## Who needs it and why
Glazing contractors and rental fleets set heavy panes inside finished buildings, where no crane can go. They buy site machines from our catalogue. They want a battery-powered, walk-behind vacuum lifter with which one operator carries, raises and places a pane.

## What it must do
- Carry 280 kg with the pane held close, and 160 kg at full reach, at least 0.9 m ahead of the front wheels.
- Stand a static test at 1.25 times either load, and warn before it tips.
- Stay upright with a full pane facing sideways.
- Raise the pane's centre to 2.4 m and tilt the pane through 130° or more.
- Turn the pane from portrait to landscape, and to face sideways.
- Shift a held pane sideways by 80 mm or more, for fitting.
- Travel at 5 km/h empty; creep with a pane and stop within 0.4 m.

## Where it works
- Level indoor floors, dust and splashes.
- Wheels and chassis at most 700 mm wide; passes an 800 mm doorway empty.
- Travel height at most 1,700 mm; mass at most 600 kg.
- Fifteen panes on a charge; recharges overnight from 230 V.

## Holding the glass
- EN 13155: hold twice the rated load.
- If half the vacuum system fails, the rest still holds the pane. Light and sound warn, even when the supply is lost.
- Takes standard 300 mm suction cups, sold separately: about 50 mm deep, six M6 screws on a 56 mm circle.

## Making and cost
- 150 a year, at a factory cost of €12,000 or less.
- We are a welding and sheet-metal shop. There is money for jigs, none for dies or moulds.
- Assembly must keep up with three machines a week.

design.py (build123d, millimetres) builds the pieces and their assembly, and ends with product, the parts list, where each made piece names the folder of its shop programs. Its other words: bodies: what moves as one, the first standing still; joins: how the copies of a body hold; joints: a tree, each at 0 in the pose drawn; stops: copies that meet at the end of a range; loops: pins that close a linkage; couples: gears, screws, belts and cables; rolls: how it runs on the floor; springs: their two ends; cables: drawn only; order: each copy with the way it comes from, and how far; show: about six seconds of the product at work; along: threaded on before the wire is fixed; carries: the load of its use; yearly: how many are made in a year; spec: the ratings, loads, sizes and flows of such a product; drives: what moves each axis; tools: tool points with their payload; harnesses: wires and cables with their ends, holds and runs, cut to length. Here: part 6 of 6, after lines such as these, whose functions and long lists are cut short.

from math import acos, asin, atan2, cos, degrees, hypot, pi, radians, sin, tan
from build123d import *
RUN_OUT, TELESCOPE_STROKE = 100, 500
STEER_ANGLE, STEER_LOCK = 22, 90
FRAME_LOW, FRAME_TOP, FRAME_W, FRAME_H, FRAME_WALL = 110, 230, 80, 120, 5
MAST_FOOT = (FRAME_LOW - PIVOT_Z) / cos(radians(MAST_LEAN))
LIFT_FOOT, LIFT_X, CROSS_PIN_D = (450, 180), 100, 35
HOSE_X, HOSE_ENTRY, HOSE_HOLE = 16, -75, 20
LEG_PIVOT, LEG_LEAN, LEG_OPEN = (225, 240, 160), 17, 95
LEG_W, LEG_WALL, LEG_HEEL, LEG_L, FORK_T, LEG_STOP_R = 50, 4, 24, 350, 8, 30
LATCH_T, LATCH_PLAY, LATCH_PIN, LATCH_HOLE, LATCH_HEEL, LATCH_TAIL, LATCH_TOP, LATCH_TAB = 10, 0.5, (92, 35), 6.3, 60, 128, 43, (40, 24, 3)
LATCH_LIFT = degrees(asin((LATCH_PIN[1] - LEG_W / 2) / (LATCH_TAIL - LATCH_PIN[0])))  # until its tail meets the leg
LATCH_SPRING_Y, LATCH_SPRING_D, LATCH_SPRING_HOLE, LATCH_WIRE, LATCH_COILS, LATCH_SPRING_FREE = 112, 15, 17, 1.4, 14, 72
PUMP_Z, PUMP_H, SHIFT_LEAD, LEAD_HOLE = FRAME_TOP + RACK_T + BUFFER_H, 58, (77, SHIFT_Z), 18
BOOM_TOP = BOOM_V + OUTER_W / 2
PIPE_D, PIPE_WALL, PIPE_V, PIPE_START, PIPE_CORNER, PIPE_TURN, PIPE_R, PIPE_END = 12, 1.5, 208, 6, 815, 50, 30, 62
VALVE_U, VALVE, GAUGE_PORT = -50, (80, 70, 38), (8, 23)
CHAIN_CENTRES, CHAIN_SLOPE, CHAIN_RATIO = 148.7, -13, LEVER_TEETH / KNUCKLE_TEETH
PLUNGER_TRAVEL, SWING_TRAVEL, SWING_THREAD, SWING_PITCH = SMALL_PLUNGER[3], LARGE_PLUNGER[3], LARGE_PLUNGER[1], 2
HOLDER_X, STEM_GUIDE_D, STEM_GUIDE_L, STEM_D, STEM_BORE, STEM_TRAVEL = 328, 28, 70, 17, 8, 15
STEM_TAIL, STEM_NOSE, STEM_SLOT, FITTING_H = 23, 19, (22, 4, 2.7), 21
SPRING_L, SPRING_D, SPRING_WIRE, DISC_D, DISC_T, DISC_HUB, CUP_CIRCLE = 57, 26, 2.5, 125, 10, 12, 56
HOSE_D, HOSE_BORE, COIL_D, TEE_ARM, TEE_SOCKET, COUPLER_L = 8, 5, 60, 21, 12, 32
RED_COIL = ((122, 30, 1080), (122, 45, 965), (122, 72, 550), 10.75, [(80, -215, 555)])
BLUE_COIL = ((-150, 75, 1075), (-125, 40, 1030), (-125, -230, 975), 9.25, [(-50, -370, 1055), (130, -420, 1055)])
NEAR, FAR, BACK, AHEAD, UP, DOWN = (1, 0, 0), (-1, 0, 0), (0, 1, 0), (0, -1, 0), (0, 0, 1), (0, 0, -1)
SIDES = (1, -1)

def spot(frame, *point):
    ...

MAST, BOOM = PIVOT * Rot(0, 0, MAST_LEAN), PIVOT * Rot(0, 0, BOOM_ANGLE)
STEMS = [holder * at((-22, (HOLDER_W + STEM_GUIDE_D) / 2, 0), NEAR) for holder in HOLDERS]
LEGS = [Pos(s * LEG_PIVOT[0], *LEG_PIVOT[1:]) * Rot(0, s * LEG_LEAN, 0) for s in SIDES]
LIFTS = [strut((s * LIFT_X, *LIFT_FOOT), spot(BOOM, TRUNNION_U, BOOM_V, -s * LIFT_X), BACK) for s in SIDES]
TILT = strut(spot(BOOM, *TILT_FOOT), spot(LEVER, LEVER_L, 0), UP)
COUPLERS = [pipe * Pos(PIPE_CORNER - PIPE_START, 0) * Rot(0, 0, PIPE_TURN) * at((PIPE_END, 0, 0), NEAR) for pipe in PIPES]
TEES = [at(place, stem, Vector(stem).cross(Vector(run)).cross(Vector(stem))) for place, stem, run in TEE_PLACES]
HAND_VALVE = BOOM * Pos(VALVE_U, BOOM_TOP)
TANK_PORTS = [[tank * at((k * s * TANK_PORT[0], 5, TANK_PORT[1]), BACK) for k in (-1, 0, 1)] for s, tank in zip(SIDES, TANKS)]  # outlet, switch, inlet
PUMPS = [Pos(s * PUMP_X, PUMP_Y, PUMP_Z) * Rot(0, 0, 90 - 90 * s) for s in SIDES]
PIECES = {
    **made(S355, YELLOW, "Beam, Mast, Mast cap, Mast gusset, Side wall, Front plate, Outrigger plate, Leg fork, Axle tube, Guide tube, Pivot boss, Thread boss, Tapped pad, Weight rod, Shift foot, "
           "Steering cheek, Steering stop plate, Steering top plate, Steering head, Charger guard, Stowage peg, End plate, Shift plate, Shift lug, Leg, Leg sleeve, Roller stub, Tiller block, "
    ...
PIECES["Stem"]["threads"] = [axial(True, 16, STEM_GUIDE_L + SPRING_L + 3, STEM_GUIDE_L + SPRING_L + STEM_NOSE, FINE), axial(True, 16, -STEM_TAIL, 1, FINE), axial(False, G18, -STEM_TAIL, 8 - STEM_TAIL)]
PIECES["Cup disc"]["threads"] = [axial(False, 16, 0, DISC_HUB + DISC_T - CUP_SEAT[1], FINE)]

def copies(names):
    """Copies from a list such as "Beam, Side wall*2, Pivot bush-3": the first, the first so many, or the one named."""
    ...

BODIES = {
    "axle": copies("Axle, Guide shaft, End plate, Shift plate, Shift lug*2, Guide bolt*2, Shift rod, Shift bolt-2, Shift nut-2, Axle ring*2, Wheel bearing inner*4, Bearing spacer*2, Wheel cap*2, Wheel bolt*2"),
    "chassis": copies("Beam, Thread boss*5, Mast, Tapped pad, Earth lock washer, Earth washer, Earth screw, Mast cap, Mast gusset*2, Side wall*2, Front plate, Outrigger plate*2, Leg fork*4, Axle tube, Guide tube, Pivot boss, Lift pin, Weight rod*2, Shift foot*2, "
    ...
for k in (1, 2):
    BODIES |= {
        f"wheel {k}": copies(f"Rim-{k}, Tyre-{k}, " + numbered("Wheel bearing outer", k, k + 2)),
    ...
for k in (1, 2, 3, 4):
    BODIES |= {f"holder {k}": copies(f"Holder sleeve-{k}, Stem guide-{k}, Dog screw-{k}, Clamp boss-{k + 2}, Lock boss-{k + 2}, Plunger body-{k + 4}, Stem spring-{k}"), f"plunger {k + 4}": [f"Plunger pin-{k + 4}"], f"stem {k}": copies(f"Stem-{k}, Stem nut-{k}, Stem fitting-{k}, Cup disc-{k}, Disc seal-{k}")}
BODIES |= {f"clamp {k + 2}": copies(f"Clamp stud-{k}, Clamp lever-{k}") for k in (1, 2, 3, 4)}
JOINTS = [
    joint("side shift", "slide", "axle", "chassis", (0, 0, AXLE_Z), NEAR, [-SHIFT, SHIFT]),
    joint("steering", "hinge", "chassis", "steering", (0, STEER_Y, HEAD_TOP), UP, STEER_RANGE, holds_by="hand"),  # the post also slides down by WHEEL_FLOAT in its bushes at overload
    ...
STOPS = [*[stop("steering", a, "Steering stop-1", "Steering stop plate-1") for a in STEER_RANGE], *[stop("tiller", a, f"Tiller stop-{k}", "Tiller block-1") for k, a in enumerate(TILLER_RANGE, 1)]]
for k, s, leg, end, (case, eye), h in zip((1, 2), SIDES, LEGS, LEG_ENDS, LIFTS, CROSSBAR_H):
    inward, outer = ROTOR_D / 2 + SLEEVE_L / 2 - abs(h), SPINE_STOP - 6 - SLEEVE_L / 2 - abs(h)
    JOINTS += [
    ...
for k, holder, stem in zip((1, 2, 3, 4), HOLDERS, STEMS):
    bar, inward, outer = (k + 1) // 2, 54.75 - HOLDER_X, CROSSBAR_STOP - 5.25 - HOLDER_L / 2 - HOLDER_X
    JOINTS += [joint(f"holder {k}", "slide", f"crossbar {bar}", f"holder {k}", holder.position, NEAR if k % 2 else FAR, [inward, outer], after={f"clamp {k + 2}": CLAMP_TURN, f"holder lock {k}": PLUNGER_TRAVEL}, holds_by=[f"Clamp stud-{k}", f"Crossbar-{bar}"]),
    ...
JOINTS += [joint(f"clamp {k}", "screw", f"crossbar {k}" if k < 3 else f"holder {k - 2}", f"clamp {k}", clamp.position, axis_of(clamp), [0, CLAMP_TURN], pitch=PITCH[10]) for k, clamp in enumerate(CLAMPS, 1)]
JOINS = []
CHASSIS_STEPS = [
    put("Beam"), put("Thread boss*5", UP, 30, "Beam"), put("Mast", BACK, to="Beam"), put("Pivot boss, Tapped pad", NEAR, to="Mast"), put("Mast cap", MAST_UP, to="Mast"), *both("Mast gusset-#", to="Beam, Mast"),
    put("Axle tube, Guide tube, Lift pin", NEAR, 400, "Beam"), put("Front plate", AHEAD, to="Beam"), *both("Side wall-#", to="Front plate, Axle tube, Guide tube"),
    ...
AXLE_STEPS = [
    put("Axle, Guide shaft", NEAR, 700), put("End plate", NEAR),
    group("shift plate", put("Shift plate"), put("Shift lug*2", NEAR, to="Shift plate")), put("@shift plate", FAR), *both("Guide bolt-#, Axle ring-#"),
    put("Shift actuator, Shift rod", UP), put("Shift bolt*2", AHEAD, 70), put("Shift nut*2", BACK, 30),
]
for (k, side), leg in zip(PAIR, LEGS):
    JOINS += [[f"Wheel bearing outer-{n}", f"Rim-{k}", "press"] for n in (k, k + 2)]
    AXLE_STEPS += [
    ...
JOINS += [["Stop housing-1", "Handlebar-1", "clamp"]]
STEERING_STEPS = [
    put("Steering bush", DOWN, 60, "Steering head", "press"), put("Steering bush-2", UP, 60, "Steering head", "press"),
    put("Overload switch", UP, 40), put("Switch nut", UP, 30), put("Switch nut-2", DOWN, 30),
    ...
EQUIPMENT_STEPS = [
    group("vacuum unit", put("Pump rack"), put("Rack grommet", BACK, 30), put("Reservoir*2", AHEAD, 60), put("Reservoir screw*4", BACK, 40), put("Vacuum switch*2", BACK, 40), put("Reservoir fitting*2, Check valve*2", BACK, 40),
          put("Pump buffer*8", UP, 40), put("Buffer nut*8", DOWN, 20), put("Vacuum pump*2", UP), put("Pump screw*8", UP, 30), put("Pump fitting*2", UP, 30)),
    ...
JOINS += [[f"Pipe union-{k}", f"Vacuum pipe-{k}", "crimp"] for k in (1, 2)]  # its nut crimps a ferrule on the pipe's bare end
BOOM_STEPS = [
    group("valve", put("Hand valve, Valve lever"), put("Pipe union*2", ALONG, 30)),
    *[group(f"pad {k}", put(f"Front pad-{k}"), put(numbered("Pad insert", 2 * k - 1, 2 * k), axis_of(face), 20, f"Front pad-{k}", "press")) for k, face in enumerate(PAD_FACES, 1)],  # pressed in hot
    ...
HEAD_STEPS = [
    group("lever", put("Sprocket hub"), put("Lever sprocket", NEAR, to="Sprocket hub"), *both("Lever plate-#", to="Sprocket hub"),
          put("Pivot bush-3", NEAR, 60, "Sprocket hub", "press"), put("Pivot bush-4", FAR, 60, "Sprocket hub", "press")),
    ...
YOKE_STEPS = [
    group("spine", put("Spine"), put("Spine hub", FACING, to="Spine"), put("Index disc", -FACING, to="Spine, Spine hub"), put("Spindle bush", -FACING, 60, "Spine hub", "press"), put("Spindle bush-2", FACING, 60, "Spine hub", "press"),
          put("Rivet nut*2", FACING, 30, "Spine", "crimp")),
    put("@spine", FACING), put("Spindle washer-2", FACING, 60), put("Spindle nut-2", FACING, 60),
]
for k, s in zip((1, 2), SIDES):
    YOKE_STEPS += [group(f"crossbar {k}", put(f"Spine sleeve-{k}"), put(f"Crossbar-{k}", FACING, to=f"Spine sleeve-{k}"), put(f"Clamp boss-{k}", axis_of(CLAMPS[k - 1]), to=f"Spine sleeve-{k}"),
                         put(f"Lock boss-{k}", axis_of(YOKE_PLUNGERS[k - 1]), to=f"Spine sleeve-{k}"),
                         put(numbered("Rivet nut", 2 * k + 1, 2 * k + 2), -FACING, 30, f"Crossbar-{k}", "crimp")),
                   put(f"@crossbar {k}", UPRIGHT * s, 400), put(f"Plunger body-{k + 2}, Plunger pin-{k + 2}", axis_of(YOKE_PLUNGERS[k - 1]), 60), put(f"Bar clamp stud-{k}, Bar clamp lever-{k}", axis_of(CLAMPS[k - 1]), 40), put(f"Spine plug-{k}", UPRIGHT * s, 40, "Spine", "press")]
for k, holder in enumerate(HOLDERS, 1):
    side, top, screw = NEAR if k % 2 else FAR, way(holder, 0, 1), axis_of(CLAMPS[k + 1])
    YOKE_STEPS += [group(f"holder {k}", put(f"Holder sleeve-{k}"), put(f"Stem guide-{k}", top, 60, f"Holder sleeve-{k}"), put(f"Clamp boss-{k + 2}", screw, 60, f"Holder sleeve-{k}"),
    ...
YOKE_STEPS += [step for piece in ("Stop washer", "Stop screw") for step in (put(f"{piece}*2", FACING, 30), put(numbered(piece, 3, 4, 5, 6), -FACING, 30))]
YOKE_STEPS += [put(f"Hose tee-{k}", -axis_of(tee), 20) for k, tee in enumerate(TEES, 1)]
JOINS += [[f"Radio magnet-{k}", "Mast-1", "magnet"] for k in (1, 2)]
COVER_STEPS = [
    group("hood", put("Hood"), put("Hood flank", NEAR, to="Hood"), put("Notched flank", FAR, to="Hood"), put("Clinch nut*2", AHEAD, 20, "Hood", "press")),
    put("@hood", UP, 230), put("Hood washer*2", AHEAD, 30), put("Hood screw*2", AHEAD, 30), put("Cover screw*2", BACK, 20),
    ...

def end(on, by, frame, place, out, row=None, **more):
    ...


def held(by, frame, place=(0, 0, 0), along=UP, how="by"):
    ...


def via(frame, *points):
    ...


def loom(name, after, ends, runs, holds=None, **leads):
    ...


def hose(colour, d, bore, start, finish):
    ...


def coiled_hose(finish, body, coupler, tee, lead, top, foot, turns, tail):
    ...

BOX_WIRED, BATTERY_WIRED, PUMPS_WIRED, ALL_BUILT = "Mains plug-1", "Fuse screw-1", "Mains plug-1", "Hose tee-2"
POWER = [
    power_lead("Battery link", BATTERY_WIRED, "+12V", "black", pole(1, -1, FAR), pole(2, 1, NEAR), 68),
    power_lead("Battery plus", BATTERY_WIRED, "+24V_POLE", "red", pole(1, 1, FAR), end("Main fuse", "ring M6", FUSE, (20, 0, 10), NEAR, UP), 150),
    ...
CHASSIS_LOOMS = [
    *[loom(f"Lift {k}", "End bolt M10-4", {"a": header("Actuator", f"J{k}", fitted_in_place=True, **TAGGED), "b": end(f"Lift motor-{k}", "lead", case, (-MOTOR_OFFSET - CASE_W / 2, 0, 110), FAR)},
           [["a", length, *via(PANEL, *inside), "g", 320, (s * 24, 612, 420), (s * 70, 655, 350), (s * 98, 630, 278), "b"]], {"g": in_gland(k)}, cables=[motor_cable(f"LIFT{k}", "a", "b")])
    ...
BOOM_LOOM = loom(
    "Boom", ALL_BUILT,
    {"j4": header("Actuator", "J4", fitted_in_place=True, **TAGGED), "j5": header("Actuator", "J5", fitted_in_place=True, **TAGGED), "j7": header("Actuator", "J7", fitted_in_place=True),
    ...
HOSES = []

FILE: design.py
for k, s, pump, (outlet, _, inlet) in zip((1, 2), SIDES, PUMPS, TANK_PORTS):
    HOSES += [
        loom(f"Pump hose {k}", PUMPS_WIRED, {"a": end(f"Pump fitting-{k}", "fitting", pump, (0, 0, PUMP_H + FITTING_H), UP), "b": end(f"Check valve-{k}", "fitting", inlet, (0, 0, 26), UP)},
             [["a", 93, "b"]], cables=[hose("black", 8, 5, "a", "b")]),
        loom(f"Mast hose {k}", "End bolt M10-4", {"a": end(f"Reservoir fitting-{k}", "fitting", outlet, (0, 0, 22), UP), "b": end("Hand valve", "fitting", HAND_VALVE, (-VALVE[0] / 2 - 22, PIPE_V - BOOM_TOP, -s * HOSE_X), FAR)},
             [["a", 1876, (s * 18, 120, 335), (s * 7, 131, 270), (s * 7, 133, 215), (s * 12, 200, 140), (s * 12, LIFT_FOOT[0], 135), (s * 9, 720, 142),
               *via(MAST, (55, MAST_FOOT + 48, -s * 9), (-15, MAST_FOOT + 130, -s * 12), (-25, -640, -s * HOSE_X), (12, -200, -s * HOSE_X), (-5, -95, -s * HOSE_X)), "g",
               740, (s * HOSE_X, 1180, 1010), (s * HOSE_X, 1310, 1090), (s * HOSE_X, 1330, 1230), (s * HOSE_X, 1220, 1335), "b"]],
             {"g": held(f"Hose grommet-{k}", MAST, (FRAME_WALL / 2 - FRAME_H / 2, HOSE_ENTRY, -s * HOSE_X), FAR)}, cables=[hose("black", 12, 8, "a", "b")]),
    ]
for pad, k, arm, *run in (
    (1, 1, 1, 1110, (-105, -510, 800), (-60, -530, 980), (60, -540, 1090), (220, -540, 1190), (315, -570, 1270)),
    (2, 2, 1, 1060, (165, -470, 845), (110, -540, 870), (70, -565, 960), (-40, -554, 1066), (-240, -524, 1246)),
    (3, 2, -1, 980, (230, -290, 880), (320, -270, 750), (330, -290, 585), (328, -421, 449)),
    (4, 1, -1, 545, (-120, -480, 480), (-200, -440, 370), (-310, -470, 420)),
):
    ends = {"a": end(f"Hose tee-{k}", "fitting", TEES[k - 1], (arm * TEE_ARM, 0, 0), (arm, 0, 0)), "b": end(f"Stem fitting-{pad}", "fitting", STEMS[pad - 1], (0, 0, -STEM_TAIL - FITTING_H), DOWN)}
    HOSES += [loom(f"Pad hose {pad}", ALL_BUILT, ends, [["a", *run, "b"]], cables=[hose(("red", "blue")[k - 1], HOSE_D, HOSE_BORE, "a", "b")])]
COILED_HOSES = [coiled_hose("#b3202c plastic", "yoke", COUPLERS[0], TEES[0], *RED_COIL), coiled_hose("#2f5fa8 plastic", "knuckle", COUPLERS[1], TEES[1], *BLUE_COIL)]
HARNESSES = [*POWER, *CHASSIS_LOOMS, BOOM_LOOM, *HOSES]

DISC_FACE = STEM_GUIDE_L + SPRING_L + DISC_HUB + DISC_T
PAYLOAD = 280  # with the boom drawn in and four 300 mm cups on the discs, or run out 150 at its highest; 160 with it run out
product = {
    "name": "Walk-behind glazing robot, 280 kg",
    "yearly": 150,
    "pieces": PIECES,
    "bodies": BODIES,
    "joins": JOINS,
    "joints": JOINTS,
    "stops": STOPS,
    "loops": [*[{"between": [f"lift rod {k}", "boom"], "at": eye.position, "axis": NEAR} for k, (_, eye) in enumerate(LIFTS, 1)], {"between": ["tilt rod", "lever"], "at": TILT[1].position, "axis": NEAR}],
    "couples": [{"follows": "tilt", "drive": "tilt lever", "ratio": CHAIN_RATIO, "between": ["Knuckle sprocket-1", "Lever sprocket-1"], "belt": "Tilt chain-1"}],
    "springs": [{"copy": f"Stem spring-{k}", "from": [f"holder {k}", spot(stem, 0, 0, STEM_GUIDE_L)], "to": [f"stem {k}", spot(stem, 0, 0, STEM_GUIDE_L + SPRING_L)]} for k, stem in enumerate(STEMS, 1)]
    + [{"copy": f"Latch spring-{k}", "from": [f"leg {k}", spot(leg, 0, LATCH_SPRING_Y, LEG_WALL - LEG_W / 2)], "to": [f"latch {k}", spot(leg, 0, LATCH_SPRING_Y, LATCH_PIN[1])]} for k, leg in enumerate(LEGS, 1)],
    "rolls": {"along": AHEAD, "wheels": [["wheel 1", "Tyre-1"], ["wheel 2", "Tyre-2"], ["travel", "Drive wheel-1"]]},
    "drives": [
        # Rear drive, for level floors: the rated load leaves 70 to 100 kg on this wheel. With a pane on, the controller is held to creep speed and stops within 0.3 m
        {"joint": "travel", "by": ["Drive motor-1", "Drive wheel-1"], "rated": 50, "peak": 110, "speed": 760, "brake": True},
        {"joint": "side shift", "by": ["Shift actuator-1", "Shift rod-1"], "rated": 4000, "peak": 4000, "speed": 8, "brake": True},
        {"joint": "lift", "by": ["Lift tube-1", "Lift rod-1"], "rated": 8600, "peak": 8600, "speed": 1, "brake": True},
        {"joint": "telescope", "by": ["Telescope tube-1", "Telescope rod-1"], "rated": 6000, "peak": 6000, "speed": 14, "brake": True},
        # 20 kN, rated here on its least arm with the pane upright, 160. At the ends of the range the arm is 120, and the load on its cups needs 16.5 kN at most
        {"joint": "tilt lever", "by": ["Tilt tube-1", "Tilt rod-1"], "rated": 3200, "peak": 3200, "speed": 1.3, "brake": True},
    ],
    "tools": [{"on": "Spine-1", "at": sum((spot(stem, 0, 0, DISC_FACE) for stem in STEMS), Vector()) / 4, "payload_kg": PAYLOAD}],
    "carries": [{"on": copies("Cup disc*4"), "newtons": round(PAYLOAD * 9.81)}],
    "harnesses": HARNESSES,
    "cables": COILED_HOSES,
    "order": CHASSIS_STEPS + AXLE_STEPS + STEERING_STEPS + EQUIPMENT_STEPS + BOOM_STEPS + HEAD_STEPS + YOKE_STEPS + COVER_STEPS,
    "show": [
        {"move": {"steering": -STEER_ANGLE, "latch 1": LATCH_LIFT, "latch 2": LATCH_LIFT}, "seconds": 0.4},
        {"move": {"leg 1": LEG_OPEN, "leg 2": LEG_OPEN, "telescope": -RUN_OUT}, "seconds": 0.8},
        {"move": {"latch 1": 0, "latch 2": 0, "tilt lever": 10}, "seconds": 0.4},
        {"move": {"roll": 400}, "seconds": 1},
        {"move": {"lift": 48, "tilt lever": -30, "rotation lock": PLUNGER_TRAVEL}, "seconds": 1.8},
        {"move": {"rotation": 90, "telescope": 400}, "seconds": 1.2},
        {"move": {"rotation lock": 0, "side shift": 45}, "seconds": 0.8},
    ],
    "spec": {"grams": 550000, "volts": 24, "watts": 700, "flows": [
        {"of": "air", "bar": -0.7, "in": spot(STEMS[0], 0, 0, DISC_FACE - 5), "out": spot(STEMS[0], 0, 0, 2 - STEM_TAIL - FITTING_H), "bore": HOSE_BORE},
        {"of": "air", "bar": -0.7, "in": spot(COUPLERS[0], 0, 0, COUPLER_L - 2), "out": spot(HAND_VALVE, -VALVE[0] / 2 - 20, PIPE_V - BOOM_TOP, -HOSE_X), "bore": HOSE_BORE},
    ]},
}
